**Kick-off: electrostatic chuck power supply**

Our etch-tool customers clamp wafers with two-electrode electrostatic chucks. They need a reversible bipolar high-voltage supply that bolts to the tool frame outside the chamber and is exchanged whole in service. Plan for 300 a year.

**Output.** Equal and opposite voltages up to 1,000 V, at up to 2.5 mA a pole, held within 2% from no load to full load. The chuck is about 5 nF. The tool may feed up to 300 V of wafer bias to the centre tap, and 13.56 MHz comes back along the output cables. The outputs must fall below 50 V within 1 s of the interlock opening. Opening the case must also open the interlock.

**Input.** 24 V DC ±10%, from a line limited to 1 A.

**Connections.** At one end, a male DA-15 with #4-40 jackposts for supply, commands and monitors. At the other, two MHV jacks, a BNC jack for the centre tap and an M4 earth stud. The frame has four M5 threads at 98 x 242 mm. The bolts must be reachable with the unit closed.

**Room and mass.** At most 160 mm wide, 280 mm long and 120 mm high, without cables. At most 3.2 kg, because it is changed at arm's length.

**Surroundings.** 5 to 45 °C in a clean service bay. It must not blow or shed particles, and is wiped with diluted isopropanol. The case may run 15 K above ambient. It must stand a 5 g jolt square to the mounting face when the tool is set down. Electrical safety is to IEC 61010-1.

**Money.** Works cost under 900 dollars, and no more than 15,000 dollars for all tooling.

**Means.** We have electronics assembly, coil winding, sheet metal, milling, turning and test. Regular suppliers offer sand, investment and die castings, extrusions, injection moulding, thermoforming, rubber parts, plating, painting and cable sets.

## Design

**What the chuck and the tool ask**

1. **Rate the output at 3 mA a pole.** The chuck needs 2.5 mA, so this leaves a fifth in hand. Output power is 2,000 V x 3 mA = 6 W. I budget 11 W in, which draws 11 / 21.6 = 0.51 A at the lowest input. One plug pin each for supply and return is enough.

2. **Insulate for 1,300 V to earth.** Bias on the centre tap adds to one pole: 1,000 + 300 V. The MHV jacks are rated at 1.6 kV, and the output leads and boots at 5 kV.

3. **No fan and no vents.** The loss is 11 - 6 = 5 W. Sides and top give about 0.11 m², so at 8 W/m²K the case rises 5 / (8 x 0.11) = 5.7 K. A closed case therefore meets the 15 K limit without moving air.

**Getting from 24 V to 1,000 V**

4. **A small transformer and two four-fold diode ladders.** A transformer that made the full voltage directly would need 1,000 / 21.6 x 12 = about 560 turns for each pole, with high voltage between its layers. I use 12 + 12 turns on the primary and 168 on the secondary. At 21.6 V that gives 302 V peak, and four times this is 1,210 V before losses.

5. **A stock ETD29 core at 50 kHz.** Its 9.5 mm leg has 71 mm². At 26.4 V the flux density is 26.4 / (4 x 50,000 x 12 x 71e-6) = 0.155 T, about half of the 0.3 T I allow. The bought former has two sections with a 2 mm barrier, which keeps the windings apart without hand taping.

6. **Regulate on the poles themselves.** Dividers on the high-voltage board measure the poles, so drops in the ladders are corrected. The 2.2 kΩ surge resistors beyond them still cost 2.5 mA x 2.2 kΩ = 5.5 V, or about 0.6%. At 1,000 V this fits the 2% target. Below 275 V it is more than 2% of the setting, so the control board must add the drop back from the measured current, unless the buyer means 2% of full scale.

7. **Release without power.** Relays that close when unpowered bleed the outputs through 100 kΩ a pole. The chuck alone has a time constant of 5 nF x 200 kΩ = 1 ms. The ladders' own capacitors lengthen this.

**Fitting three boards into 280 mm**

8. **Stack the two high-voltage boards.** In a row, the boards need 74 + 104 + 104 = 282 mm before any wall, which is already too long. Turning the last two still takes 262 mm, and the closed box must end short of the frame bolts, which are 242 mm apart. Side by side, the two 94 mm boards need 188 mm, which is too wide. So the relay board stands 15 mm above the multiplier board. The transformer reaches 24.5 mm above the lower board, so a 52 x 42.5 mm notch in the upper one lets it through.

9. **Pot that stack as one module.** Silicone keeps damp off the high voltage, and two 24 x 1.5 mm slots lengthen the surface path under the ladders. The price is repair: a faulty module is replaced complete.

10. **One bent sheet between low and high voltage.** The 2 mm aluminium shield screens the control board, takes heat from its two transistors, and holds the lid switch and the rear edge of the board. Separate screen, heatsink and bracket would take more pieces and floor screws. Wires cross it through two grommets of 19 mm bore.

**A case that can be wiped**

11. **A cast box with one lid joint.** A folded box has corner seams where wiping fluid can creep. Milling from solid starts with 144 x 222 x 101 mm, or 8.7 kg of aluminium, most of which becomes chips. A die-casting tool for a box this size would exceed the tooling budget. Sand-cast A356 needs only a pattern and a core box.

12. **Walls of 4 mm.** This is the thickness at half height; draft takes the side walls from about 3.6 mm at the rim to 4.4 mm at the floor. Another 2 mm on walls and floor would add about 200 cm³, or 0.53 kg, and bring the unit to 3.4 kg.

13. **Mill the connector seats thin.** At the plug the cast wall is 4.2 mm. With flange, washer and nut that makes 7.2 mm, more than the jackpost's 6.4 mm stud. An inside flat leaves 1.7 mm. The rear wall is 6 mm so that it can be faced on both sides; 1.9 mm remains. Uncut, wall, washer and nut would take 8.7 mm of an 8 mm jack bush.

14. **A separate baseplate.** The pattern narrows toward the floor, so cast lugs there would be an undercut. A 3 mm plate carries the frame holes on flanges beyond the box, where a driver reaches the bolts from above. At 3.2 kg, a 5 g jolt pulls with 157 N. Half of this over the 29 mm from base screws to frame bolts gives 2,280 N·mm. On the 190 mm³ section through the countersinks that is 12 MPa, where 5052-H32 yields at about 160 MPa or more.

15. **The lid works the interlock.** It holds the switch roller down by 2.5 mm of the 3 mm available. Lifting it opens the same loop as the tool's interlock.

**How each piece is made**

- Body: sand cast, milled, tapped, powder coated. It needs draft, fillets and stock on seats. Twelve floor bosses end at one height, so one milling level serves them all.
- Lid and baseplate: 5052-H32, laser cut and countersunk. The sheet must be thicker than the screw heads. The lid is powder coated and the baseplate conversion coated.
- Shield and carrier: 5052-H32, laser cut, the shield also bent. Holes for clinch parts are drilled.
- Potting cup: vacuum formed in flame-retardant ABS, with 3° of draft and generous radii. This avoids an injection mould.
- Boards: FR4, assembled in house.
- Windings: enamelled copper, machine wound and varnished.
- Bought: connectors, core, former, clips, switch, transistors, grommets, standoffs and fasteners.

**Order of assembly**

1. Screw the baseplate under the body. Fit the wired plug, jackposts and two front standoffs.
2. On the bench, build shield, control board, transistors and switch into one driver unit. Solder the transistors from below, through the gap between the shield's feet.
3. Lower the driver in. Two 7 mm holes in the board give access to the shield's screws. Then screw the board's front edge to the standoffs.
4. Wind the transformer, clip its core and solder it to the multiplier board, then solder in the four link pins.
5. Bond the cup to the carrier, stack the boards in it and solder the link pins to the relay board. With all leads attached, pot under vacuum and cure. Screw the module down.
6. Fit the earth stud, tightening its first nut before the second goes on. Fit the jacks, solder their leads and shrink the boots.
7. Connect the harnesses, trim under a test lid, then close the lid. Trimming in the open case with the lid switch held down would put a hand near up to 1,000 V a pole. The test lid is 4 mm clear polycarbonate with the lid's outline and screw holes, and is screwed down in its place. An 8 mm hole above each trimmer lets in an insulated driver but no finger. It holds the switch roller down as the lid does, so lifting it opens the interlock. It belongs to the test bench and is not a piece of the unit.

**Check against the brief**

- Output, 2% regulation and 5 to 45 °C: to be tested. Regulation below 275 V is open until the surge resistors' drop is corrected or the buyer confirms that the 2% is of full scale.
- Bias: the jacks' 1.6 kV rating covers 1,300 V; the boards' insulation is to be tested.
- RF on the cables: filters sit on the relay board with a short lead to the earth stud; to be tested.
- Below 50 V in 1 s: estimated at about 20 ms between the poles; to be tested. To earth it is open: up to 300 V of bias left on the centre tap can hold the poles above 50 V. The buyer must say whether the tool removes it when the interlock opens; if not, relays must disconnect it and bleed the centre tap to earth.
- Input under 1 A: 0.51 A calculated; to be tested.
- Case opening breaks the interlock: met by the lid switch.
- Connectors and frame holes: met. The 6 mm holes suit M5, and the bolts are reached from above.
- Size: met, at 144 x 254 x 108 mm of the 160 x 280 x 120 mm allowed.
- Mass: met, at 2.84 kg against 3.2 kg.
- Case rise: 5.7 K calculated; to be tested.
- Particles: met; nothing outside moves and there is no fan.
- Wiping: to be tested. The lid has no gasket, so a damp cloth is acceptable but spray is not.
- 5 g jolt: the baseplate has ample strength; the whole unit is to be tested.
- IEC 61010-1: to be tested.
- Works cost and tooling: not costed. Before release, both must be priced for 300 a year against 900 and 15,000 dollars. Sand casting, vacuum forming, laser-cut sheet and the stock core serve them.

Weak spots I accept: the trimmers are reachable only with the lid off, the wall round the plug is down to 1.5 mm at the seat's lower edge, and small shrinkage voids may occur in the casting's rim. The case holds no pressure.

design.py (build123d, millimetres) builds the pieces and their assembly, and ends with product, the parts list, where each made piece names the folder of its shop programs. Its other words: joins: how the copies of a body hold; after: joints that move first; flexible: thin and springy; order: each copy with the way it comes from, and how far; along: threaded on before the wire is fixed; in_place: wound, tied or threaded where it sits; yearly: how many are made in a year; spec: the ratings, loads, sizes and flows of such a product; harnesses: wires and cables with their ends, holds and runs, cut to length; fills: oil, gas, sand, potting or vacuum in a vessel, not drawn.

FILE: design.py
"""Electrostatic chuck power supply: 24 V in, +-1000 V at 3 mA out about a floating centre tap, reversible."""
from math import radians, tan

from build123d import *


# Body; heights count from its underside
WIDTH, HEIGHT, CORNER_R, FOOT_R, RIM_CHAMFER, DRAFT = 144, 101, 6, 3.5, 0.4, 1
DEPTH, FLOOR_R, COLUMN, COLUMN_R = 222, 3, 14.5, 5
WALL, REAR_WALL, INNER_DRAFT = 4, 6, 1.5  # at half height, thickening toward the floor
BOSS_D, BOSS_TOP, BOSS_DRAFT = 9, 9, 3  # floor bosses, tapped through
SEAT_H, SEAT_R = 20, 20  # flats milled inside the end walls
M3, M4, M3_CLEAR, M4_CLEAR = 3, 4, 3.4, 4.5
SINK = 2.24  # ISO 10642 head, in thread diameters
LOCK_T, WASHER_T = 1, 0.5  # spring and flat washers under the cap screws

# Lid and baseplate
LID_T, LID_EDGE_R = 4, 3
LID_INSET, LID_THREAD_L, LID_DRILL_D, LID_DRILL_L = 8.5, 10, 3.3, 12.5  # screws
BASE_W, BASE_D, BASE_T = 140, 219, 3
FLANGE_W, FLANGE_D, FLANGE_R = 118, 254, 1.5
MOUNT_D, MOUNT_X, MOUNT_Y = 6, 98, 242

# DA-15 plug to IEC 60807-3, with #4-40 UNC jackposts
PLUG_Y, PLUG_Z, PLUG_SEAT_W = -108, 24.7, 42
D_W, D_H, D_ANGLE = 20.05, 3.16, 10  # between the centres of the D's corners
SHELL_R, SHELL_T, SHELL_H, CUTOUT_R = 2.6, 0.45, 5.9, 3.7
PLUG_FLANGE, PLUG_FLANGE_T, PLUG_BACK = (39.1, 12.5), 0.8, 4.5
DIMPLE, DIMPLE_PITCH, DIMPLE_Z = (2, 0.4, 1.5), 3.7, 4.5
PIN_D, PIN_H, PIN_PITCH, ROW_PITCH = 1, 5.2, 2.74, 2.84
PIN_TAIL = 8  # crimp barrels, sunk in the insert
POST_PITCH, POST_AF, POST_H, UNC4, UNC4_PITCH = 33.32, 4.75, 4.75, 2.845, 0.635
POST_STUD, POST_BORE, POST_HOLE, POST_WASHER_T, POST_NUT_T = 6.4, 4, 3.1, 0.6, 1.6

# Rear wall: MHV and BNC jacks to MIL-STD-348 with 3/8-32 UNEF bushes, and the earth stud
REAR_IN, REAR_OUT, SPOT_D = 106.8, 108.7, 14
JACK_Z, JACK_PITCH, JACK_HOLE, JACK_FLAT, JACK_SEAT_W = 82, 28, 9.7, 4, 72
BUSH_D, BUSH_PITCH, BUSH_L, JACK_TAIL, JACK_WASHER_T, JACK_NUT_T = 9.525, 0.794, 8, 17, 0.6, 2.4
JACK_D, JACK_COLLAR, BARREL_D, BARREL_BORE, CONTACT_D, CONTACT_L = 12.7, 2, 9.6, 8.35, 1.35, 5
LUG_D, LUG_SPAN, LUG_BACK, MATING_DEPTH, NOSE_D, NOSE_BACK, WELL_D = 2, 11, 4.2, 8.4, 4.7, 3.3, 7.3
MHV, BNC = (16, 10.7), (13, MATING_DEPTH)  # each jack: length, and depth of the well round its insulator
INSULATOR_D, INSULATOR_L, TERMINAL_D, BOOT_L, BOOT_T, LEAD_D = 6, 13, 2, 17, 1, 1.7
EARTH_Z, EARTH_SEAT_W, EARTH_L, EARTH_AF, EARTH_WASHER_T, EARTH_NUT_T = 62, 16, 16, 7, 0.5, 3.2
TAG_T, TAG_W, TAG_BEND, TAG_TAIL, TAG_ANGLE = 0.3, 3.5, 5.5, 8.5, 45

# Control board, transistors and shield
BOARD_T, BOARD_R, BOARD_HOLE, BOARD_INSET, ACCESS_D = 1.6, 2, 3.2, 5, 7
CONTROL_W, CONTROL_D, CONTROL_Y, STANDOFF_Y, STANDOFF_H, STANDOFF_STUD = 116, 74, -54, 56, 10, 6
SHIELD_Y, SHIELD_W, SHIELD_H, SHIELD_T, SHIELD_R = -16, 126, 90, 2, 2
FOOT_W, FOOT_GAP, FOOT_D, FOOT_RISE, FOOT_HOLE_X, FOOT_HOLE_Y = 120, 56, 16, 5, 41, -10
FET_X, FET_HOLE_Z, FET_TAB_T, FET_LEAD_Y, PAD_T, COLLAR_T = 18, 18, 1.3, 2.75, 0.25, 1  # TO-220
FET_W, FET_L, FET_TOP, FET_CASE_L, FET_CASE_T, FET_HOLE = 10, 15.5, 2.8, 9, 4.5, 3.7
FET_PITCH, FET_DRILL, FET_LEAD, PAD = 2.54, 1.1, (0.8, 8.3, 0.5), (13, 19)
CLINCH_HOLE, GROMMET_HOLE, GROMMET_D, GROMMET_BORE, GROMMET_Z, SENSE_X = 4.2, 25, 30, 19, 55, 36
TIE_X, TIE_Z, TIE_PITCH = -50, 36, 8

# Lid switch, size V3; the lid holds its roller 2.5 down, of 3 that it can go
SWITCH_X, SWITCH_CASE, SWITCH_HOLE, SWITCH_PITCH = -20, (27.8, 15.9, 10.3), 3.1, (22.2, 10.3)
SWITCH_TAB, COMMON_TAB, OPEN_TAB, CLOSED_TAB = (8, 0.5, 4.8), (-9, -11.95), (17.9, -1.5), (17.9, 4.5)
LEVER, LEVER_AT, LEVER_TILT, ROLLER_D, ROLLER_RISE = (25, 0.5, 4.4), (-11.5, 8.2), 1.1, 4.8, 3.6

# Potted high-voltage module: the multiplier below, the relays and filters above
CUP_Y, CUP_W, CUP_D, CUP_H, CUP_R, CUP_FILLET, CUP_DRAFT, CUP_WALL = 46, 96, 106, 42, 5, 3, 3, 1.4  # inside
CARRIER_W, CARRIER_D, CARRIER_T, CARRIER_R, EAR_X, EAR_Y, EAR_W, BOND_T = 98, 108, 2, 3, 111, 60, 12, 0.1
HV_W, HV_D, NOTCH, NOTCH_X, SPACER_H = 94, 104, (52, 42.5), 10, 15
LADDER_Y, SLOT, SLOT_X = 5, (24, 1.5), 17  # the row of diodes and the creepage slots under it
LINK_D, LINK_L, LINK_HOLE = 1, 21, 1.2  # pins that join the two boards
LINKS = {"J11": (34, -5.5), "J12": (-34, -5.5), "J13": (0, 1), "J14": (-22, -12.5)}

# Transformer: an ETD29 core to IEC 63093-6, clipped into a horizontal 13-pin coil former of two sections
CORE_AT, CORE_Z, CORE_W, CORE_T, CORE_H, CORE_LEG, CORE_ROOM, CORE_DEEP = (2, -32), 14, 29.8, 9.6, 15.8, 9.5, 22.7, 11
BOBBIN_D, BOBBIN_TUBE, BOBBIN_BORE, CHEEK, BARRIER = 21, 12, 10, 1, 2
RAIL_L, RAIL_W, RAIL_Z, FORMER_PITCH, FORMER_ROWS, FORMER_PIN_L, FORMER_PIN_Z = 35.2, 6.4, 3, 5.08, 25.4, 10, 2
CLIP_W, CLIP_T, CLIP_ARM, CLIP_BITE = 9, 0.4, 6, 0.2
PRIMARY_D, PRIMARY_L, SECONDARY_D, SECONDARY_L = 15.5, 7, 17, 10


def corners(dx, dy, y=0):
    return [(i * dx / 2, y + j * dy / 2) for i, j in ((-1, -1), (1, -1), (1, 1), (-1, 1))]


def lean(z):
    """How far the drafted wall stands inside the rim at a height."""
    return (HEIGHT - z) * tan(radians(DRAFT))


BOBBIN_L = 2 * CHEEK + PRIMARY_L + BARRIER + SECONDARY_L
PRIMARY_Z, SECONDARY_Z = CHEEK, CHEEK + PRIMARY_L + BARRIER
SPOOL = Pos(0, -BOBBIN_L / 2, CORE_Z) * Rot(X=-90)
MOUNT_HOLES = corners(MOUNT_X, MOUNT_Y)
LID_HOLES = corners(WIDTH - 2 * LID_INSET, DEPTH - 2 * LID_INSET)
BASE_HOLES = corners(70, 184)
CONTROL_HOLES = corners(CONTROL_W - 2 * BOARD_INSET, STANDOFF_Y)
HV_HOLES = corners(HV_W - 2 * BOARD_INSET, HV_D - 2 * BOARD_INSET)
FORMER_PINS = {n: ((min(n, 15 - n) - 4) * FORMER_PITCH, FORMER_ROWS / (2 if n > 7 else -2)) for n in range(1, 15) if n != 4}
STANDOFF_HOLES = [(x, CONTROL_Y + y) for x, y in CONTROL_HOLES[:2]]
FOOT_STANDOFFS = [(x, CONTROL_Y + y - SHIELD_Y) for x, y in CONTROL_HOLES[2:]]
FOOT_HOLES = [(-FOOT_HOLE_X, FOOT_HOLE_Y), (FOOT_HOLE_X, FOOT_HOLE_Y)]
SHIELD_HOLES = [(x, SHIELD_Y + y) for x, y in FOOT_HOLES]
ACCESS_HOLES = [(x, y - CONTROL_Y) for x, y in SHIELD_HOLES]
CUP_HOLES = corners(EAR_X, EAR_Y, CUP_Y)
BOSSES = BASE_HOLES + STANDOFF_HOLES + SHIELD_HOLES + CUP_HOLES
POSTS = [(-POST_PITCH / 2, 0), (POST_PITCH / 2, 0)]
PINS = [((i - (n - 1) / 2) * PIN_PITCH, y) for n, y in ((8, ROW_PITCH / 2), (7, -ROW_PITCH / 2)) for i in range(n)]
JACKS = [(-JACK_PITCH, JACK_Z), (0, JACK_Z), (JACK_PITCH, JACK_Z)]
FETS = [(x, STANDOFF_H + BOARD_T + FET_HOLE_Z) for x in (-FET_X, FET_X)]
FET_PADS = [(x, SHIELD_Y - PAD_T - FET_LEAD_Y - CONTROL_Y) for x, _ in FETS]
GROMMETS = [(0, GROMMET_Z), (SENSE_X, GROMMET_Z)]
HINGE = Pos(*LEVER_AT, SWITCH_CASE[2] / 2) * Rot(Z=LEVER_TILT)
ROLLER = HINGE * Pos(LEVER[0], ROLLER_RISE)
SWITCH_Z = HEIGHT - BOSS_TOP - ROLLER.position.Y - ROLLER_D / 2
SWITCH_HOLES = corners(*SWITCH_PITCH)[1::2]
CLINCH_NUTS = FETS + [(SWITCH_X + x, SWITCH_Z + y) for x, y in SWITCH_HOLES]
PANEL_T = DEPTH / 2 + PLUG_Y - lean(PLUG_Z + POST_AF / 2)  # wall under the jackposts
TAG_EYE = Pos(X=TAG_BEND) * Rot(Y=-TAG_ANGLE) * Pos(X=TAG_TAIL - TAG_W / 2)
UP, DOWN = (Align.CENTER, Align.CENTER, Align.MIN), (Align.CENTER, Align.CENTER, Align.MAX)


def d_outline(radius):
    with BuildSketch() as outline:
        Trapezoid(D_W, D_H, 90 - D_ANGLE, rotation=180)
        offset(amount=radius)
    return outline.sketch


def jack_outline(d):
    """A circle with the flat that keeps a jack from turning."""
    with BuildSketch() as outline:
        Circle(d / 2)
        with Locations((0, JACK_FLAT + d - JACK_HOLE / 2)):
            Rectangle(d, d, mode=Mode.SUBTRACT)
    return outline.sketch


def upright_faces(part):
    return part.faces().filter_by(lambda face: abs(face.normal_at().Z) < 0.001)


def body_outside(stock=0):
    with BuildPart() as block:
        with BuildSketch():
            RectangleRounded(WIDTH, DEPTH, CORNER_R)
        extrude(amount=HEIGHT + stock)
        draft(upright_faces(block), Plane.XY.offset(HEIGHT), -DRAFT)
        fillet(block.edges().group_by(Axis.Z)[0], FOOT_R)
    return block.part


def body_inside(stock=0):
    """The hollow between walls, corner columns and floor bosses."""
    with BuildPart() as hollow:
        with BuildSketch(Plane.XY.offset(WALL)) as plan:
            with Locations((0, (WALL - REAR_WALL) / 2)):
                Rectangle(WIDTH - 2 * WALL - lean(0), DEPTH - WALL - REAR_WALL - lean(0))
            with Locations(plan.vertices()):
                Rectangle(2 * (COLUMN - WALL), 2 * (COLUMN - WALL), mode=Mode.SUBTRACT)
            fillet(plan.vertices(), COLUMN_R)
        extrude(amount=HEIGHT + stock - WALL)
        draft(upright_faces(hollow), Plane.XY.offset(HEIGHT / 2), -INNER_DRAFT)
        with BuildSketch(Plane.XY.offset(WALL)), Locations(BOSSES):
            Circle(BOSS_D / 2)
        extrude(amount=BOSS_TOP + stock - WALL, taper=BOSS_DRAFT, mode=Mode.SUBTRACT)
        fillet(hollow.edges().group_by(Axis.Z)[0], FLOOR_R)
    return hollow.part


def make_body():
    with BuildPart() as body:
        add(body_outside())
        add(body_inside(), mode=Mode.SUBTRACT)
        chamfer(body.faces().sort_by(Axis.Z)[-1].outer_wire().edges(), RIM_CHAMFER)
        for y, z, width in ((PLUG_Y + SEAT_R, PLUG_Z, PLUG_SEAT_W), (REAR_IN - SEAT_R, JACK_Z, JACK_SEAT_W),
                            (REAR_IN - SEAT_R, EARTH_Z, EARTH_SEAT_W)):
            with BuildSketch(Plane.XY.offset(z)), Locations((0, y)):
                SlotCenterToCenter(width, 2 * SEAT_R)
            extrude(amount=SEAT_H / 2, both=True, mode=Mode.SUBTRACT)
        with BuildSketch(Plane.XZ.offset(-PLUG_Y)), Locations((0, PLUG_Z)):
            add(d_outline(CUTOUT_R))
            with Locations(POSTS):
                Circle(POST_HOLE / 2)
        extrude(amount=WALL, mode=Mode.SUBTRACT)
        with BuildSketch(Plane.XZ.offset(-REAR_IN)):
            with Locations(JACKS):
                add(jack_outline(JACK_HOLE))
            with Locations((0, EARTH_Z)):
                Circle(M4_CLEAR / 2)
        extrude(amount=-WALL, mode=Mode.SUBTRACT)
        with BuildSketch(Plane.XZ.offset(-REAR_OUT)), Locations(*JACKS, (0, EARTH_Z)):
            Circle(SPOT_D / 2)
        extrude(amount=-WALL, mode=Mode.SUBTRACT)
        with Locations(Plane.XY.offset(BOSS_TOP)), Locations(BOSSES):
            Hole(M3 / 2, BOSS_TOP)
        with Locations(Plane.XY.offset(HEIGHT)), Locations(LID_HOLES):
            Hole(M4 / 2, LID_THREAD_L)
            Hole(LID_DRILL_D / 2, LID_DRILL_L)
    return body.part


def make_lid():
    with BuildPart() as lid:
        with BuildSketch():
            RectangleRounded(WIDTH, DEPTH, CORNER_R)
        extrude(amount=LID_T)
        fillet(lid.edges().group_by(Axis.Z)[-1], LID_EDGE_R)
        with Locations(Plane.XY.offset(LID_T)), Locations(LID_HOLES):
            CounterSinkHole(M4_CLEAR / 2, SINK * M4 / 2, counter_sink_angle=90)
    return lid.part


def make_baseplate():
    with BuildPart() as plate:
        with BuildSketch() as plan:
            RectangleRounded(BASE_W, BASE_D, CORNER_R)
            Rectangle(FLANGE_W, FLANGE_D)
            fillet(plan.vertices().filter_by_position(Axis.X, -FLANGE_W / 2, FLANGE_W / 2), FLANGE_R)
            with Locations(MOUNT_HOLES):
                Circle(MOUNT_D / 2, mode=Mode.SUBTRACT)
        extrude(amount=BASE_T)
        with Locations(Rot(Y=180)), Locations(BASE_HOLES):
            CounterSinkHole(M3_CLEAR / 2, SINK * M3 / 2, counter_sink_angle=90)
    return plate.part


def shield_wall():
    with BuildSketch() as wall:
        with Locations((0, FOOT_RISE)):
            RectangleRounded(SHIELD_W, SHIELD_H - FOOT_RISE, SHIELD_R, align=(Align.CENTER, Align.MIN))
        with Locations(GROMMETS):
            Circle(GROMMET_HOLE / 2, mode=Mode.SUBTRACT)
        with Locations((TIE_X, TIE_Z)), GridLocations(TIE_PITCH, 0, 2, 1):
            Circle(M3_CLEAR / 2, mode=Mode.SUBTRACT)
    return wall.sketch


def shield_feet():
    """The transistors are soldered from below, through the gap between the feet."""
    with BuildSketch() as feet:
        with GridLocations((FOOT_W + FOOT_GAP) / 2, 0, 2, 1):
            RectangleRounded((FOOT_W - FOOT_GAP) / 2, 2 * FOOT_D, SHIELD_R)
        with Locations(FOOT_HOLES):
            Circle(M3_CLEAR / 2, mode=Mode.SUBTRACT)
    return feet.sketch


def make_shield():
    """Carries the control board and the lid switch, screens them from the high voltage, and cools the transistors."""
    with BuildPart() as shield:
        with BuildSketch(Plane.YZ) as section:
            Polygon((-FOOT_D, 0), (SHIELD_T, 0), (SHIELD_T, FOOT_RISE), (0, FOOT_RISE), (0, SHIELD_T),
                    (-FOOT_D, SHIELD_T), align=None)
            fillet(section.vertices().sort_by_distance((0, SHIELD_T))[0], SHIELD_R)
            fillet(section.vertices().sort_by_distance((SHIELD_T, 0))[0], SHIELD_R + SHIELD_T)
        extrude(amount=FOOT_W / 2, both=True)
        extrude(shield_feet(), FOOT_RISE, mode=Mode.INTERSECT)
        with BuildSketch(Plane.XZ):
            add(shield_wall())
        extrude(amount=-SHIELD_T)
        with Locations(Plane.XZ), Locations(CLINCH_NUTS):
            Hole(CLINCH_HOLE / 2)
        with Locations(FOOT_STANDOFFS):
            Hole(CLINCH_HOLE / 2)
    return shield.part


def make_control_board():
    with BuildPart() as board:
        with BuildSketch():
            RectangleRounded(CONTROL_W, CONTROL_D, BOARD_R)
            with Locations(CONTROL_HOLES):
                Circle(BOARD_HOLE / 2, mode=Mode.SUBTRACT)
            with Locations(ACCESS_HOLES):  # for the shield's screws
                Circle(ACCESS_D / 2, mode=Mode.SUBTRACT)
            with Locations(FET_PADS), GridLocations(FET_PITCH, 0, 3, 1):
                Circle(FET_DRILL / 2, mode=Mode.SUBTRACT)
        extrude(amount=BOARD_T)
    return board.part


def make_hv_board():
    with BuildPart() as board:
        with BuildSketch():
            RectangleRounded(HV_W, HV_D, BOARD_R)
            with Locations(HV_HOLES):
                Circle(BOARD_HOLE / 2, mode=Mode.SUBTRACT)
            with Locations(*LINKS.values()):
                Circle(LINK_HOLE / 2, mode=Mode.SUBTRACT)
            with Locations(CORE_AT), Locations(*FORMER_PINS.values()):
                Circle(LINK_HOLE / 2, mode=Mode.SUBTRACT)
            with Locations((-SLOT_X, LADDER_Y), (SLOT_X, LADDER_Y)):
                SlotOverall(*SLOT, mode=Mode.SUBTRACT)
        extrude(amount=BOARD_T)
    return board.part


def make_relay_board():
    with BuildPart() as board:
        with BuildSketch() as plan:
            Rectangle(HV_W, HV_D)
            with Locations((NOTCH_X, -HV_D / 2)):  # clears the transformer and the wires from below
                Rectangle(*NOTCH, align=(Align.CENTER, Align.MIN), mode=Mode.SUBTRACT)
            fillet(plan.vertices(), BOARD_R)
            with Locations(HV_HOLES):
                Circle(BOARD_HOLE / 2, mode=Mode.SUBTRACT)
            with Locations(*LINKS.values()):
                Circle(LINK_HOLE / 2, mode=Mode.SUBTRACT)
        extrude(amount=BOARD_T)
    return board.part


def carrier_blank():
    with BuildSketch() as blank:
        Rectangle(CARRIER_W, CARRIER_D)
        Rectangle(EAR_X + EAR_W, EAR_Y + EAR_W)
        fillet(blank.vertices(), CARRIER_R)
        with Locations(corners(EAR_X, EAR_Y)):
            Circle(M3_CLEAR / 2, mode=Mode.SUBTRACT)
    return blank.sketch


def make_carrier():
    """The module's base; its standoffs rise through the cup's floor and carry the boards."""
    with BuildPart() as carrier:
        extrude(carrier_blank(), CARRIER_T)
        with Locations(HV_HOLES):
            Hole(CLINCH_HOLE / 2)
    return carrier.part


def cup_form(wall=0, height=CUP_H):
    """The cup's hollow, grown by a wall."""
    with BuildPart() as form:
        with BuildSketch(Plane.XY.offset(-wall)):
            RectangleRounded(CUP_W + 2 * wall, CUP_D + 2 * wall, CUP_R + wall)
        extrude(amount=height + wall)
        draft(upright_faces(form), Plane.XY, -CUP_DRAFT)
        fillet(form.edges().group_by(Axis.Z)[0], CUP_FILLET + wall)
    return form.part


def make_potting_cup():
    with BuildPart() as cup:
        add(cup_form(CUP_WALL))
        add(cup_form(), mode=Mode.SUBTRACT)
        with Locations(HV_HOLES):
            Hole(M4_CLEAR / 2)
    return cup.part


def make_primary():
    return make_ring(BOBBIN_TUBE, PRIMARY_D, PRIMARY_L)


def make_secondary():
    return make_ring(BOBBIN_TUBE, SECONDARY_D, SECONDARY_L)


def make_ring(bore, d, height):
    with BuildPart() as ring:
        Cylinder(d / 2, height, align=UP)
        Hole(bore / 2)
    return ring.part


# Bought parts
def make_plug_shell():
    with BuildPart() as shell:
        with BuildSketch():
            RectangleRounded(*PLUG_FLANGE, 1)
            with Locations(POSTS):
                Circle(POST_HOLE / 2, mode=Mode.SUBTRACT)
        extrude(amount=-PLUG_FLANGE_T)
        for radius, mode in ((SHELL_R + SHELL_T, Mode.ADD), (SHELL_R, Mode.SUBTRACT)):
            with BuildSketch(Plane.XY.offset(-PLUG_BACK)):
                add(d_outline(radius))
            extrude(amount=PLUG_BACK + SHELL_H, mode=mode)
        for radius, mode in ((SHELL_R, Mode.ADD), (SHELL_R + SHELL_T, Mode.SUBTRACT)):  # earthing dimples
            with Locations((0, 0, DIMPLE_Z)), GridLocations(DIMPLE_PITCH, D_H + 2 * radius, 5, 2):
                Box(*DIMPLE, mode=mode)
    return shell.part


def make_plug_insert():
    with BuildPart() as insert:
        with BuildSketch():
            add(d_outline(SHELL_R))
            with Locations(PINS):
                Circle(PIN_D / 2, mode=Mode.SUBTRACT)
        extrude(amount=-PIN_TAIL)
    return insert.part


def make_plug_pin():
    with BuildPart() as pin:
        with Locations((0, 0, -PIN_TAIL)):
            Cylinder(PIN_D / 2, PIN_TAIL + PIN_H, align=UP)
        fillet(pin.edges().sort_by(Axis.Z)[-1], 0.4)
    return pin.part


def make_solder_pin(length):
    with BuildPart() as pin:
        Cylinder(LINK_D / 2, length)
        chamfer(pin.edges().filter_by(GeomType.CIRCLE), 0.2)
    return pin.part


def make_hex_post(af, height, d, stud, bore):
    with BuildPart() as post:
        add(make_hexagon(af, height))
        Cylinder(d / 2, stud, align=DOWN)
        with Locations((0, 0, height)):
            CounterSinkHole(d / 2, d / 2 + 0.25, bore, 90)
    return post.part


def make_jack(length, well):
    """Bayonet jack. The plug's outer contact enters round the insulator's nose; the MHV plug's insulator goes deeper."""
    with BuildPart() as jack:
        Cylinder(JACK_D / 2, JACK_COLLAR, align=UP)
        Cylinder(BARREL_D / 2, length, align=UP)
        with Locations((0, 0, length - LUG_BACK)):
            Cylinder(LUG_D / 2, LUG_SPAN, rotation=(0, 90, 0))
        with Locations((0, 0, length)):
            CounterBoreHole(WELL_D / 2, BARREL_BORE / 2, MATING_DEPTH, well)
        Cylinder(NOSE_D / 2, length - NOSE_BACK, align=UP)
        with Locations((0, 0, length - NOSE_BACK)):
            Hole(CONTACT_D / 2, CONTACT_L)
        with BuildSketch():
            add(jack_outline(BUSH_D))
        extrude(amount=-BUSH_L)
        Cylinder(INSULATOR_D / 2, INSULATOR_L, align=DOWN)
        Cylinder(TERMINAL_D / 2, JACK_TAIL, align=DOWN)  # solder cup
    return jack.part


def make_jack_boot():
    """Shrunk over a jack's insulator, its solder joint and the lead."""
    wide, middle, narrow, end = INSULATOR_D / 2, TERMINAL_D / 2, LEAD_D / 2, BUSH_L + BOOT_L
    with BuildPart() as boot:
        with BuildSketch(Plane.XZ):
            Polygon((wide, BUSH_L), (wide + BOOT_T, BUSH_L), (wide + BOOT_T, INSULATOR_L + BOOT_T),
                    (narrow + BOOT_T, JACK_TAIL + BOOT_T), (narrow + BOOT_T, end), (narrow, end), (narrow, JACK_TAIL),
                    (middle, JACK_TAIL), (middle, INSULATOR_L), (wide, INSULATOR_L), align=None)
        revolve()
    return boot.part


def make_switch_case():
    with BuildPart() as case:
        with BuildSketch():
            RectangleRounded(*SWITCH_CASE[:2], 1)
            with Locations(SWITCH_HOLES):
                Circle(SWITCH_HOLE / 2, mode=Mode.SUBTRACT)
        extrude(amount=SWITCH_CASE[2])
        with Locations(Pos(Z=SWITCH_CASE[2] / 2)), Locations(Pos(*COMMON_TAB) * Rot(Z=90), OPEN_TAB, CLOSED_TAB):
            Box(*SWITCH_TAB)
    return case.part


def make_switch_lever():
    with BuildPart() as lever:
        with Locations(HINGE):
            Box(*LEVER, align=(Align.MIN, Align.CENTER, Align.CENTER))
        with Locations(ROLLER):
            Box(3, ROLLER_RISE, LEVER[2], align=(Align.CENTER, Align.MAX, Align.CENTER))
            Cylinder(ROLLER_D / 2, 3.2)
    return lever.part


def make_core_half():
    with BuildPart() as core:
        Box(CORE_W, CORE_T, CORE_H, align=UP)
        add(make_ring(CORE_LEG, CORE_ROOM, CORE_DEEP), mode=Mode.SUBTRACT)
    return core.part


def make_coil_former():
    """A spool between two pin rails, which stand on feet and carry the core."""
    with BuildPart() as former:
        with Locations(SPOOL):
            add(make_ring(BOBBIN_BORE, BOBBIN_D, BOBBIN_L))
        for z, length in ((PRIMARY_Z, PRIMARY_L), (SECONDARY_Z, SECONDARY_L)):
            with Locations(SPOOL * Pos(Z=z)):
                add(make_ring(BOBBIN_TUBE, BOBBIN_D, length), mode=Mode.SUBTRACT)
        with GridLocations(0, FORMER_ROWS, 1, 2):
            Box(RAIL_L, RAIL_W, CORE_Z - CORE_T / 2, align=UP)
            Box(RAIL_L - 2 * CHEEK, RAIL_W, RAIL_Z, align=UP, mode=Mode.SUBTRACT)
        with Locations((0, 0, FORMER_PIN_Z)), Locations(*FORMER_PINS.values()):
            Cylinder(LINK_D / 2, FORMER_PIN_L, mode=Mode.SUBTRACT)
    return former.part


def make_core_clip():
    """Lies along the outer legs; its arms spring against the backs of both halves."""
    side, tip, bite = CORE_W / 2, CORE_W / 2 - CLIP_ARM, CORE_H - CLIP_BITE
    with BuildPart() as clip:
        with BuildSketch(Plane.XZ):
            Polygon((side, 0), (side + CLIP_T, 0), (side + CLIP_T, CORE_H + 2 * CLIP_T), (tip, bite + CLIP_T), (tip, bite),
                    (side, CORE_H + CLIP_T), align=None)
        extrude(amount=CLIP_W / 2, both=True)
        mirror(about=Plane.XY)
    return clip.part


def make_transistor():
    """TO-220AB, lying on its tab, with the hole at the origin."""
    rise, hang = (Align.CENTER, Align.MIN, Align.MIN), (Align.CENTER, Align.MAX, Align.CENTER)
    with BuildPart() as transistor:
        with Locations((0, FET_TOP - FET_L)):
            Box(FET_W, FET_L, FET_TAB_T, align=rise)
            Box(FET_W, FET_CASE_L, FET_CASE_T, align=rise)
            with Locations((0, 0, FET_LEAD_Y)), GridLocations(FET_PITCH, 0, 3, 1):
                Box(*FET_LEAD, align=hang)
        Hole(FET_HOLE / 2)
    return transistor.part


def make_thermal_pad():
    with BuildPart() as pad:
        with Locations((0, FET_TOP - FET_L / 2)):
            Box(*PAD, PAD_T, align=UP)
        Hole(BOARD_HOLE / 2)
    return pad.part


def make_collar(bore, d, height, shank_d, shank_l):
    with BuildPart() as collar:
        Cylinder(d / 2, height, align=UP)
        Cylinder(shank_d / 2, shank_l, align=DOWN)
        Hole(bore / 2)
    return collar.part


def make_grommet():
    with BuildPart() as grommet:
        with Locations((0, 0, 0), (0, 0, -2 * SHIELD_T)):
            Cylinder(GROMMET_D / 2, SHIELD_T, align=UP)
        fillet(grommet.edges().filter_by(GeomType.CIRCLE), 0.8)
        Cylinder(GROMMET_HOLE / 2, SHIELD_T, align=DOWN)
        Hole(GROMMET_BORE / 2)
    return grommet.part


def make_hexagon(af, height):
    with BuildPart() as hexagon:
        Cylinder(0.59 * af, height, align=UP)
        chamfer(hexagon.edges().filter_by(GeomType.CIRCLE), 0.07 * af)
        with BuildSketch():
            RegularPolygon(af / 2, 6, major_radius=False, rotation=30)
        extrude(amount=height, mode=Mode.INTERSECT)
    return hexagon.part


def make_nut(d, af, height):
    with BuildPart() as nut:
        add(make_hexagon(af, height), rotation=(0, 0, 30))
        Hole(d / 2)
    return nut.part


def make_earth_stud():
    with BuildPart() as stud:
        add(make_hexagon(EARTH_AF, 0.7 * M4))
        Cylinder(M4 / 2, EARTH_L, align=DOWN)
    return stud.part


def make_earth_tag():
    with BuildPart() as tag:
        with BuildSketch():
            Circle(EARTH_AF / 2)
            Rectangle(TAG_BEND, TAG_W, align=(Align.MIN, Align.CENTER))
            Circle(4.3 / 2, mode=Mode.SUBTRACT)
        with BuildSketch(TAG_EYE):
            Circle(TAG_W / 2)
            Rectangle(TAG_TAIL - TAG_W / 2, TAG_W, align=(Align.MAX, Align.CENTER))
            Circle(1.6 / 2, mode=Mode.SUBTRACT)
        extrude(amount=TAG_T)
    return tag.part


def make_spring_washer():
    with BuildPart() as washer:
        add(make_ring(3.6, 5.6, LOCK_T))
        Box(5.6, 0.2, 4 * LOCK_T, rotation=(30, 0, 0), align=(Align.MIN, Align.CENTER, Align.CENTER), mode=Mode.SUBTRACT)
    return washer.part


def make_cap_screw(length):
    with BuildPart() as screw:
        Cylinder(5.5 / 2, M3, align=UP)
        Cylinder(M3 / 2, length, align=DOWN)
        with BuildSketch(Plane.XY.offset(M3)):
            RegularPolygon(2.5 / 2, 6, major_radius=False)
        extrude(amount=-1.6, mode=Mode.SUBTRACT)
    return screw.part


def make_sunk_screw(d, length, key):
    with BuildPart() as screw:
        Cone(d / 2, SINK * d / 2, (SINK - 1) * d / 2, align=DOWN)
        Cylinder(d / 2, length, align=DOWN)
        with BuildSketch():
            RegularPolygon(key / 2, 6, major_radius=False)
        extrude(amount=-0.44 * d, mode=Mode.SUBTRACT)
    return screw.part

# Places in the product; z points out of the face that each is named for
BODY = Pos(Z=BASE_T)
DECK = BODY * Pos(Z=BOSS_TOP)
PLUG = BODY * Pos(0, PLUG_Y, PLUG_Z) * Rot(X=90)
FLIP = Rot(Y=180)
OUTSIDE = BODY * Pos(Y=REAR_OUT) * Rot(X=90) * FLIP
INSIDE = BODY * Pos(Y=REAR_IN) * Rot(X=90)
CONTROL = DECK * Pos(0, CONTROL_Y, STANDOFF_H)
SHIELD = DECK * Pos(Y=SHIELD_Y) * Rot(X=90)
SWITCH = SHIELD * Pos(SWITCH_X, SWITCH_Z)
CARRIER = DECK * Pos(Y=CUP_Y)
HV = CARRIER * Pos(Z=STANDOFF_H)
RELAYS = HV * Pos(Z=BOARD_T + SPACER_H)
FORMER = HV * Pos(*CORE_AT, BOARD_T)
CORE = FORMER * Pos(Z=CORE_Z) * Rot(X=-90)
BOBBIN = FORMER * SPOOL

if __name__ == "__main__":
    pin, screw_8, core_half = make_plug_pin(), make_cap_screw(8), make_core_half()
    jackpost = make_hex_post(POST_AF, POST_H, UNC4, POST_STUD, POST_BORE)
    post_washer, post_nut = make_ring(3, 5.3, POST_WASHER_T), make_nut(UNC4, POST_AF, POST_NUT_T)
    jack_washer, jack_nut = make_ring(JACK_HOLE, 12.9, JACK_WASHER_T), make_nut(BUSH_D, JACK_D, JACK_NUT_T)
    earth_washer, earth_nut = make_ring(4.3, 8, EARTH_WASHER_T), make_nut(M4, EARTH_AF, EARTH_NUT_T)
    earth_stack = (0, EARTH_WASHER_T + EARTH_NUT_T)
    standoff = make_hex_post(5.5, STANDOFF_H, M3, STANDOFF_STUD, STANDOFF_STUD)
    clinch_nut, bush = make_collar(M3, 6.3, 1.5, CLINCH_HOLE, 0.9), make_collar(3.05, 6, COLLAR_T, 3.65, 1.2)
    washer, on_washer = make_ring(3.2, 7, WASHER_T), Pos(Z=WASHER_T)
    lock_washer, on_lock = make_spring_washer(), Pos(Z=LOCK_T)
    shield_seats = [DECK * Pos(*p, SHIELD_T) for p in SHIELD_HOLES]
    board_seats = [CONTROL * Pos(*p, BOARD_T) for p in CONTROL_HOLES]
    bush_seats = [SHIELD * Pos(*p, PAD_T + FET_TAB_T + COLLAR_T) for p in FETS]
    switch_seats = [SWITCH * Pos(*p, SWITCH_CASE[2]) for p in SWITCH_HOLES]
    cup_seats = [DECK * Pos(*p, CARRIER_T) for p in CUP_HOLES]
    stack_seats = [RELAYS * Pos(*p, BOARD_T) for p in HV_HOLES]
    assembly = Compound(children=[
        BODY * make_body(),  # Body-1
        BODY * Pos(Z=HEIGHT) * make_lid(),  # Lid-1
        Location() * make_baseplate(),  # Baseplate-1
        *[BODY * Pos(*p, HEIGHT + LID_T) * make_sunk_screw(M4, 12, 2.5) for p in LID_HOLES],  # Lid screw
        *[Pos(*p) * FLIP * make_sunk_screw(M3, 10, 2) for p in BASE_HOLES],  # Base screw
        PLUG * make_plug_shell(),  # Plug shell-1
        PLUG * make_plug_insert(),  # Plug insert-1
        *[PLUG * Pos(*p) * pin for p in PINS],  # Plug pin
        *[PLUG * Pos(*p, PANEL_T) * jackpost for p in POSTS],  # Jackpost
        *[PLUG * FLIP * Pos(*p, PLUG_FLANGE_T) * post_washer for p in POSTS],  # Jackpost washer
        *[PLUG * FLIP * Pos(*p, PLUG_FLANGE_T + POST_WASHER_T) * post_nut for p in POSTS],  # Jackpost nut
        *[OUTSIDE * Pos(*p) * make_jack(*MHV) for p in JACKS[::2]],  # MHV jack
        OUTSIDE * Pos(*JACKS[1]) * make_jack(*BNC),  # BNC jack-1
        *[INSIDE * Pos(*p) * jack_washer for p in JACKS],  # Jack washer
        *[INSIDE * Pos(*p, JACK_WASHER_T) * jack_nut for p in JACKS],  # Jack nut
        *[OUTSIDE * Pos(*p) * FLIP * make_jack_boot() for p in JACKS],  # Jack boot
        INSIDE * Pos(Y=EARTH_Z) * make_earth_tag(),  # Earth tag-1
        INSIDE * Pos(0, EARTH_Z, TAG_T) * make_earth_stud(),  # Earth stud-1
        *[OUTSIDE * Pos(0, EARTH_Z, z) * earth_washer for z in earth_stack],  # Earth washer
        *[OUTSIDE * Pos(0, EARTH_Z, z + EARTH_WASHER_T) * earth_nut for z in earth_stack],  # Earth nut
        DECK * Pos(Y=SHIELD_Y) * make_shield(),  # Shield-1
        *[seat * lock_washer for seat in shield_seats],  # Shield lock washer
        *[seat * on_lock * screw_8 for seat in shield_seats],  # Shield screw
        *[SHIELD * Pos(*p, -SHIELD_T) * FLIP * clinch_nut for p in CLINCH_NUTS],  # Clinch nut
        *[DECK * Pos(x, SHIELD_Y + y) * make_ring(M3, CLINCH_HOLE, STANDOFF_H) for x, y in FOOT_STANDOFFS],  # Clinch standoff
        SWITCH * make_switch_case(),  # Lid switch-1
        SWITCH * make_switch_lever(),  # Switch lever-1
        *[seat * washer for seat in switch_seats],  # Switch washer
        *[seat * on_washer * lock_washer for seat in switch_seats],  # Switch lock washer
        *[seat * on_washer * on_lock * make_cap_screw(16) for seat in switch_seats],  # Switch screw
        *[SHIELD * Pos(*p) * make_grommet() for p in GROMMETS],  # Grommet
        *[DECK * Pos(*p) * standoff for p in STANDOFF_HOLES],  # Standoff
        CONTROL * make_control_board(),  # Control board-1
        *[seat * lock_washer for seat in board_seats],  # Board lock washer
        *[seat * on_lock * make_cap_screw(6) for seat in board_seats],  # Board screw
        *[SHIELD * Pos(*p) * make_thermal_pad() for p in FETS],  # Thermal pad
        *[SHIELD * Pos(*p, PAD_T) * make_transistor() for p in FETS],  # Transistor
        *[SHIELD * Pos(*p, PAD_T + FET_TAB_T) * bush for p in FETS],  # Insulating bush
        *[seat * washer for seat in bush_seats],  # Transistor washer
        *[seat * on_washer * lock_washer for seat in bush_seats],  # Transistor lock washer
        *[seat * on_washer * on_lock * screw_8 for seat in bush_seats],  # Transistor screw
        CARRIER * make_carrier(),  # Carrier-1
        *[CARRIER * Pos(*p) * make_ring(M3, CLINCH_HOLE, STANDOFF_H) for p in HV_HOLES],  # Carrier standoff
        CARRIER * Pos(Z=CARRIER_T + BOND_T + CUP_WALL) * make_potting_cup(),  # Potting cup-1
        *[seat * lock_washer for seat in cup_seats],  # Cup lock washer
        *[seat * on_lock * screw_8 for seat in cup_seats],  # Cup screw
        HV * make_hv_board(),  # HV board-1
        *[HV * Pos(*p, BOARD_T) * make_ring(BOARD_HOLE, 6, SPACER_H) for p in HV_HOLES],  # Spacer
        *[HV * Pos(*p, BOARD_T + SPACER_H / 2) * make_solder_pin(LINK_L) for p in LINKS.values()],  # Link pin
        RELAYS * make_relay_board(),  # Relay board-1
        *[seat * lock_washer for seat in stack_seats],  # Stack lock washer
        *[seat * on_lock * make_cap_screw(25) for seat in stack_seats],  # Stack screw
        FORMER * make_coil_former(),  # Coil former-1
        *[FORMER * Pos(*p, FORMER_PIN_Z) * make_solder_pin(FORMER_PIN_L) for p in FORMER_PINS.values()],  # Former pin
        *[place * core_half for place in (CORE, CORE * FLIP)],  # Core half
        *[place * make_core_clip() for place in (CORE, CORE * FLIP)],  # Core clip
        BOBBIN * Pos(Z=PRIMARY_Z) * make_primary(),  # Primary-1
        BOBBIN * Pos(Z=SECONDARY_Z) * make_secondary(),  # Secondary-1
    ])


def at(place, *point):
    return list((place * Pos(*point)).position)


def copies(name, count):
    return [f"{name}-{i + 1}" for i in range(count)]


def put(name, count, way, travel):
    return {"put": copies(name, count), "from": way, "travel": travel}


def screw(name, *how):
    return [put(f"{name} {part}", *how) for part in ["washer"] * (name in ON_PLASTIC) + ["lock washer", "screw"]]


def socket(board, ref):
    return {"board": f"{board} board-1", "ref": ref}


def lead(name, after, start, way, end, wires, **more):
    """A harness without branches, wired pin for pin."""
    return {"name": name, "after": after, "ends": {"start": start, "end": end}, "runs": [{"via": ["start", *way, "end"], **more}],
            "wires": [[net, f"start.{n}", f"end.{n}", *wire] for n, (net, *wire) in enumerate(wires, 1)]}


def winding_end(net, pin, coil, radius, z, *wire):
    """A winding's own end, sleeved, led under the rail and soldered to a pin of the former."""
    x, y = FORMER_PINS[pin]
    down, inward = Vector(x, 0, RAIL_Z / 2 - CORE_Z).normalized(), Vector(0, -y).normalized()
    start = {"on": coil, "by": "lead", "at": at(Pos(down * radius) * BOBBIN, 0, 0, z), "out": list(down)}
    end = {"on": f"Former pin-{list(FORMER_PINS).index(pin) + 1}", "by": "solder",
           "at": at(Pos(inward * LINK_D / 2) * FORMER, x, y, RAIL_Z / 2), "out": list(inward)}
    return lead(f"Winding to pin {pin}", coil, start, [10 if abs(x) <= FORMER_PITCH else 12], end, [(net, *wire)])


def thread(male, d, pitch, start, end):
    return {"male": male, "d": d, "pitch": pitch, "from": [0, 0, start], "to": [0, 0, end]}


def bought(name, material, finish, grams, *threads):
    return {"bought": name, "material": material, "finish": finish, "grams": grams, "threads": list(threads)}


ABOVE, BELOW, FRONT, BEHIND, RIGHT, LEFT = [0, 0, 1], [0, 0, -1], [0, -1, 0], [0, 1, 0], [1, 0, 0], [-1, 0, 0]
PAINT, DSUB = "#5c6168 paint", "D-sub DA-15 plug, crimp contacts, 5 A"
MICROSWITCH = "roller-lever microswitch, size V3, gold contacts, 0.1 A 30 V"
COIL_FORMER = "coil former ETD29, horizontal, two sections, 13 pins"
CAP_SCREWS = {"Board": 6, "Shield": 8, "Transistor": 8, "Cup": 8, "Switch": 16, "Stack": 25}
ON_PLASTIC = ("Transistor", "Switch")  # these screws have a flat washer too
JACK_THREAD = thread(True, BUSH_D, BUSH_PITCH, 0, -BUSH_L)
# Net, pin of the plug, colour and amps, in the order of the control board's header
SIGNALS = [("VIN", 1, "red", 0.6), ("GND", 9, "black", 0.6), ("+24V", 2, "orange", 0.02), ("INTERLOCK", 10, "brown", 0.02),
           ("ENABLE", 3, "yellow", 0.01), ("REVERSE", 8, "yellow", 0.01), ("INPUT_RET", 11, "green", 0.01),
           ("HV_ON", 4, "blue", 0.01), ("HV_OK", 15, "blue", 0.01), ("STATUS_RET", 12, "violet", 0.01),
           ("SETPOINT", 5, "white", 0.001), ("GND", 13, "black", 0.01), ("VMON", 6, "grey", 0.001),
           ("IMON_P", 14, "pink", 0.001), ("IMON_N", 7, "pink", 0.001)]
# Pads of the module, with net and colour of each wire, in the order of the control board's second header
MODULE = {"volts": {"+5V": "red", "GND": "black", "MID": "grey", "BUF_P": "orange", "BUF_N": "violet"},
          "amps": {"LOAD_P": "yellow", "BASE_P": "brown", "LOAD_N": "blue", "BASE_N": "white"},
          "coils": {"+24V": "red", "COIL_FWD": "green", "COIL_REV": "blue", "COIL_RUN": "brown", "SAFE": "pink"}}
MODULE_WIRES = [(net, f"{end}.{n}", colour) for end, pads in MODULE.items() for n, (net, colour) in enumerate(pads.items(), 1)]
DRIVE = [("DRAIN1", "AWG24 PTFE blue", 0.6), ("VDRIVE", "AWG24 PTFE red", 0.9), ("DRAIN2", "AWG24 PTFE yellow", 0.6)]
PRIMARY_PINS, SECONDARY_PINS = {"DRAIN1": 6, "VDRIVE": 5, "DRAIN2": 3}, {"TAP": 12, "SEC": 10}
OUTPUTS = [("Pole A", "HV_A", "J10", "MHV jack-1", "red"), ("Centre tap", "BIAS", "J30", "BNC jack-1", "white"),
           ("Pole B", "HV_B", "J20", "MHV jack-2", "black")]

product = {
    "name": "Electrostatic chuck power supply",
    "yearly": 300,
    "pieces": {
        "Body": {"folder": "body", "material": "aluminium A356", "finish": PAINT},
        "Lid": {"folder": "lid", "material": "aluminium 5052-H32", "finish": PAINT},
        "Baseplate": {"folder": "baseplate", "material": "aluminium 5052-H32", "finish": "#e8e2c0 aluminium"},
        "Shield": {"folder": "shield", "material": "aluminium 5052-H32", "finish": "aluminium"},
        "Control board": {"folder": "control_board", "material": "FR4", "finish": "green plastic"},
        "HV board": {"folder": "hv_board", "material": "FR4", "finish": "green plastic"},
        "Relay board": {"folder": "relay_board", "material": "FR4", "finish": "green plastic"},
        "Potting cup": {"folder": "potting_cup", "material": "ABS V0", "finish": "black plastic"},
        "Carrier": {"folder": "carrier", "material": "aluminium 5052-H32", "finish": "aluminium"},
        "Primary": {"folder": "primary", "material": "copper winding", "finish": "copper"},
        "Secondary": {"folder": "secondary", "material": "copper winding", "finish": "copper"},
        "Plug shell": bought(DSUB, "steel", "nickel", 5),
        "Plug insert": bought(DSUB, "PBT-GF30 V0", "#2a2118 plastic", 2.3),
        "Plug pin": bought(DSUB, "brass", "gold", 0.09),  # the tail is a hollow crimp barrel
        "Jackpost": bought("D-sub jackpost #4-40", "steel", "brass", 0.8,
                           thread(True, UNC4, UNC4_PITCH, 0, -POST_STUD),
                           thread(False, UNC4, UNC4_PITCH, POST_H, POST_H - POST_BORE)),
        "Jackpost washer": bought("lock washer #4", "steel", "zinc steel", 0.07),  # a split ring
        "Jackpost nut": bought("small hexagon nut #4-40", "steel", "zinc steel", 0.2,
                               thread(False, UNC4, UNC4_PITCH, 0, POST_NUT_T)),
        "MHV jack": bought("MHV bulkhead jack, 1.6 kV", "brass", "nickel", 11, JACK_THREAD),  # PTFE insulates its contact
        "BNC jack": bought("BNC bulkhead jack, 500 V", "brass", "nickel", 9, JACK_THREAD),  # PTFE insulates its contact
        "Jack washer": bought("toothed lock washer 3/8", "steel", "nickel", 0.3),
        "Jack nut": bought("thin panel nut 3/8-32, hexagon 12.7, 2.4 thick, brass", "brass", "nickel", 1.5,
                           thread(False, BUSH_D, BUSH_PITCH, 0, JACK_NUT_T)),
        "Jack boot": bought("adhesive-lined heat-shrink boot, 5 kV", "polyolefin", "black plastic", 0.4),
        "Earth tag": bought("solder tag M4, tail bent up 45 deg", "brass, tinned", "tinned", 0.15),
        "Earth stud": {"bought": "ISO4017 M4x16"},
        "Earth washer": bought("toothed lock washer M4", "steel", "zinc steel", 0.15),
        "Earth nut": {"bought": "ISO4032 M4"},
        "Standoff": bought("male-female hexagon standoff M3 x 10 + 6, 5.5 across flats, brass", "brass", "brass", 2.2,
                           thread(True, M3, 0.5, 0, -STANDOFF_STUD),
                           thread(False, M3, 0.5, STANDOFF_H, STANDOFF_H - STANDOFF_STUD)),
        "Grommet": bought("rubber grommet for a 25 mm hole, 25 x 19, 2 mm panel", "rubber", "black rubber", 2.5),
        "Lid switch": bought(MICROSWITCH, "pbt", "black plastic", 6.1),
        "Switch lever": bought(MICROSWITCH, "stainless steel 304", "stainless steel", 1),
        "Spacer": bought("round spacer M3 x 15, bore 3.2, outside 6, nylon", "PA6", "white plastic", 0.3),
        "Link pin": bought("round solder pin 1 x 21", "brass, tinned", "tinned", 0.1),
        "Transistor": bought("MOSFET IRF540N, TO-220, 100 V", "epoxy moulding compound", "black plastic", 2),
        "Thermal pad": bought("adhesive insulating thermal pad, TO-220", "silicone", "grey rubber", 0.1),
        "Insulating bush": bought("insulating shoulder washer, TO-220", "PPS-GF40", "white plastic", 0.05),
        "Core half": bought("ferrite core half ETD29, ungapped", "ferrite MnZn", "dark grey plastic", 14),
        "Coil former": bought(COIL_FORMER, "PBT-GF30 V0", "black plastic", 6),
        "Former pin": bought(COIL_FORMER, "brass, tinned", "tinned", 0.07),
        "Core clip": {**bought("spring clip for an ETD29 core", "stainless spring steel 301", "stainless steel", 1.3), "flexible": True},
        "Clinch nut": {"bought": "CLINCH M3"},
        **{f"{name} standoff": {"bought": f"STANDOFF M3x{STANDOFF_H}"} for name in ("Clinch", "Carrier")},
        "Lid screw": {"bought": "ISO10642 M4x12", "finish": "stainless steel"},
        "Base screw": {"bought": "ISO10642 M3x10", "finish": "stainless steel"},
        **{f"{name} screw": {"bought": f"ISO4762 M3x{length}", "finish": "stainless steel"} for name, length in CAP_SCREWS.items()},
        **{f"{name} lock washer": bought("spring lock washer M3, DIN 7980", "spring steel", "zinc steel", 0.11) for name in CAP_SCREWS},
        **{f"{name} washer": {"bought": "ISO7089 M3"} for name in ON_PLASTIC},
    },
    "joins": [
        *[[copy, "Shield-1", "press"] for copy in copies("Clinch nut", 4) + copies("Clinch standoff", 2)],
        *[[boot, jack, "glue"] for boot, (*_, jack, _) in zip(copies("Jack boot", 3), OUTPUTS)],
        *[[copy, "Shield-1", "glue"] for copy in copies("Thermal pad", 2)],
        *[[copy, "Control board-1", "solder"] for copy in copies("Transistor", 2)],
        *[[copy, board, "solder"] for copy in copies("Link pin", 4) for board in ("HV board-1", "Relay board-1")],
        *[[copy, "Coil former-1", "glue"] for copy in ("Primary-1", "Secondary-1", *copies("Core half", 2))],  # varnish
        *[[clip, half, "clamp"] for clip in copies("Core clip", 2) for half in copies("Core half", 2)],
        *[[copy, *join] for copy in copies("Former pin", len(FORMER_PINS))
          for join in (("Coil former-1", "press"), ("HV board-1", "solder"))],
        *[[copy, "Carrier-1", "press"] for copy in copies("Carrier standoff", 4)],
        ["Potting cup-1", "Carrier-1", "glue"],  # elastic neutral-cure silicone, which also seals round the standoffs
        *[[copy, "Body-1", "glue"] for copy in copies("Base screw", 4) + copies("Standoff", 2)],  # thread locker
    ],
    "fills": [{"in": "Potting cup-1", "of": "potting silicone", "litres": 0.35}],
    "order": [
        {"put": ["Body-1"]}, put("Baseplate", 1, BELOW, 20), put("Base screw", 4, BELOW, 20),
        {"put": ["Plug shell-1", "Plug insert-1", *copies("Plug pin", 15)], "from": BEHIND, "travel": 20},
        put("Jackpost", 2, FRONT, 15), put("Jackpost washer", 2, BEHIND, 15), put("Jackpost nut", 2, BEHIND, 15),
        put("Standoff", 2, ABOVE, HEIGHT),
        {"group": "driver", "steps": [
            {"put": ["Shield-1"]}, put("Clinch nut", 4, BEHIND, 10), put("Clinch standoff", 2, BELOW, 15),
            put("Grommet", 2, FRONT, 10), put("Thermal pad", 2, FRONT, 10), put("Control board", 1, FRONT, 20),
            *[{"put": copies(f"Board {part}", 4)[2:], "from": ABOVE, "travel": 15} for part in ("lock washer", "screw")],
            put("Transistor", 2, ABOVE, 5),  # soldered from below, once they are screwed to the shield
            put("Insulating bush", 2, FRONT, 10), *screw("Transistor", 2, FRONT, 15),
            {"put": ["Lid switch-1", "Switch lever-1"], "from": FRONT, "travel": 20}, *screw("Switch", 2, FRONT, 20)]},
        {"put": ["@driver"], "from": ABOVE, "travel": HEIGHT}, *screw("Shield", 2, ABOVE, HEIGHT),
        *screw("Board", 2, ABOVE, HEIGHT),
        {"group": "transformer", "steps": [
            {"put": ["Coil former-1", *copies("Former pin", len(FORMER_PINS))]},
            *[{"put": [coil], "in_place": "wound"} for coil in ("Primary-1", "Secondary-1")],
            {"put": ["Core half-2"], "from": FRONT, "travel": 20}, {"put": ["Core half-1"], "from": BEHIND, "travel": 20},
            {"put": ["Core clip-1"], "from": RIGHT, "travel": 10}, {"put": ["Core clip-2"], "from": LEFT, "travel": 10}]},
        {"group": "multiplier", "steps": [{"put": ["HV board-1"]}, {"put": ["@transformer"], "from": ABOVE, "travel": 30},
                                          put("Link pin", 4, ABOVE, 10)]},
        {"group": "module", "steps": [
            {"put": ["Carrier-1"]}, put("Carrier standoff", 4, BELOW, 15), put("Potting cup", 1, ABOVE, 15),
            {"put": ["@multiplier"], "from": ABOVE, "travel": CUP_H}, put("Spacer", 4, ABOVE, CUP_H),
            put("Relay board", 1, ABOVE, CUP_H), *screw("Stack", 4, ABOVE, CUP_H)]},
        {"put": ["@module"], "from": ABOVE, "travel": HEIGHT},  # potted under vacuum and cured first
        *screw("Cup", 4, ABOVE, HEIGHT),
        put("Earth tag", 1, FRONT, 20), put("Earth stud", 1, FRONT, 20),
        *[{"put": [f"Earth {name}-{i}"], "from": BEHIND, "travel": 20} for i in (1, 2) for name in ("washer", "nut")],
        put("MHV jack", 2, BEHIND, 25), put("BNC jack", 1, BEHIND, 25),
        put("Jack washer", 3, FRONT, 20), put("Jack nut", 3, FRONT, 20), put("Jack boot", 3, FRONT, 15),
        put("Lid", 1, ABOVE, 20), put("Lid screw", 4, ABOVE, 20),
    ],
    "harnesses": [  # the plug is wired on the bench, and the module before it is potted
        {"name": "Control", "after": "Board screw-1",
         "ends": {"plug": {"on": "Plug insert-1", "by": "lead", "at": at(PLUG, 0, 0, -PIN_TAIL), "out": BEHIND,
                           "pins": {str(n): at(PLUG, *PINS[n - 1], -PIN_TAIL) for _, n, *_ in SIGNALS}},
                  "board": socket("Control", "J1")},
         "runs": [{"via": ["plug", 70, at(CONTROL, 0, -29, 32), "board"], "cover": "ties"}],
         "wires": [[net, f"plug.{n}", f"board.{i + 1}", f"AWG24 PTFE {colour}", amps]
                   for i, (net, n, colour, amps) in enumerate(SIGNALS)]},
        {"name": "Lid switch", "after": "Switch screw-1",
         "ends": {"board": socket("Control", "J4"),
                  **{end: {"on": "Lid switch-1", "by": "spade 4.8", "at": at(SWITCH, *tab, SWITCH_CASE[2] / 2), "out": out}
                     for end, tab, out in (("common", COMMON_TAB, BELOW), ("open", OPEN_TAB, RIGHT))}},
         "holds": {"tie": {"tie": "Shield-1", "at": at(SHIELD, TIE_X, TIE_Z, 1.5), "along": ABOVE}},
         "runs": [["board", 35, "tie", 35, "common"], ["tie", 90, "open"]],
         "wires": [["INTERLOCK", "board.1", "common.1", "AWG22 PTFE brown", 0.02],
                   ["LID", "board.2", "open.1", "AWG22 PTFE orange", 0.02]]},
        *[winding_end(net, PRIMARY_PINS[net], "Primary-1", PRIMARY_D / 2, PRIMARY_Z + PRIMARY_L / 2, *wire) for net, *wire in DRIVE],
        *[winding_end(net, pin, "Secondary-1", SECONDARY_D / 2, SECONDARY_Z + SECONDARY_L / 2, "AWG29 PTFE 1000 V white", 0.06)
          for net, pin in SECONDARY_PINS.items()],
        lead("Drive", "Cup screw-1", socket("HV", "J4"), [110, at(SHIELD, *GROMMETS[0])], socket("Control", "J2"), DRIVE,
             cover="twisted"),
        {"name": "Module", "after": "Cup screw-1",
         "ends": {"board": socket("Control", "J3"), "volts": socket("HV", "J5"), "amps": socket("HV", "J6"),
                  "coils": socket("Relay", "J1")},
         "holds": {"fork": {"at": at(SHIELD, *GROMMETS[1], -18), "along": BEHIND}},
         "runs": [{"via": ["board", 70, at(SHIELD, *GROMMETS[1]), "fork"], "cover": "ties"},
                  ["fork", 55, "volts"], ["fork", 50, "amps"], ["fork", 40, "coils"]],
         "wires": [[net, f"board.{n}", pad, f"AWG26 PTFE {colour}", 0.1] for n, (net, pad, colour) in enumerate(MODULE_WIRES, 1)]},
        *[{**lead(name, "Jack nut-1", socket("Relay", ref), [70, "boot", 5],
                  {"on": jack, "by": "solder", "at": at(OUTSIDE, *p, -JACK_TAIL), "out": FRONT},
                  [(net, f"AWG22 silicone 5 kV {colour}", 0.003)]),
           "holds": {"boot": {"by": boot, "at": at(OUTSIDE, *p, 2 - BUSH_L - BOOT_L), "along": BEHIND, "after": boot}}}
          for p, boot, (name, net, ref, jack, colour) in zip(JACKS, copies("Jack boot", 3), OUTPUTS)],
        lead("Earth", "Earth nut-1", socket("Relay", "J2"), [45],
             {"on": "Earth tag-1", "by": "solder", "at": at(INSIDE * Pos(Y=EARTH_Z) * TAG_EYE), "out": FRONT},
             [("EARTH", "AWG22 silicone green-yellow", 0.1)], cover="shrink"),
    ],
    "spec": {"volts": 24, "watts": 11, "range_c": [0, 50], "grams": 2840,  # volts and watts of the input
             "size": [WIDTH, FLANGE_D, BASE_T + HEIGHT + LID_T],
             "mates": [["Plug shell-1", "D-sub DA-15 male"], ["Baseplate-1", f"holes {MOUNT_X} x {MOUNT_Y}"],
                       *[[copy, "4-40"] for copy in copies("Jackpost", 2)], ["Earth stud-1", "M4"],
                       *[[copy, "MHV jack"] for copy in copies("MHV jack", 2)], ["BNC jack-1", "BNC jack"]]},
}
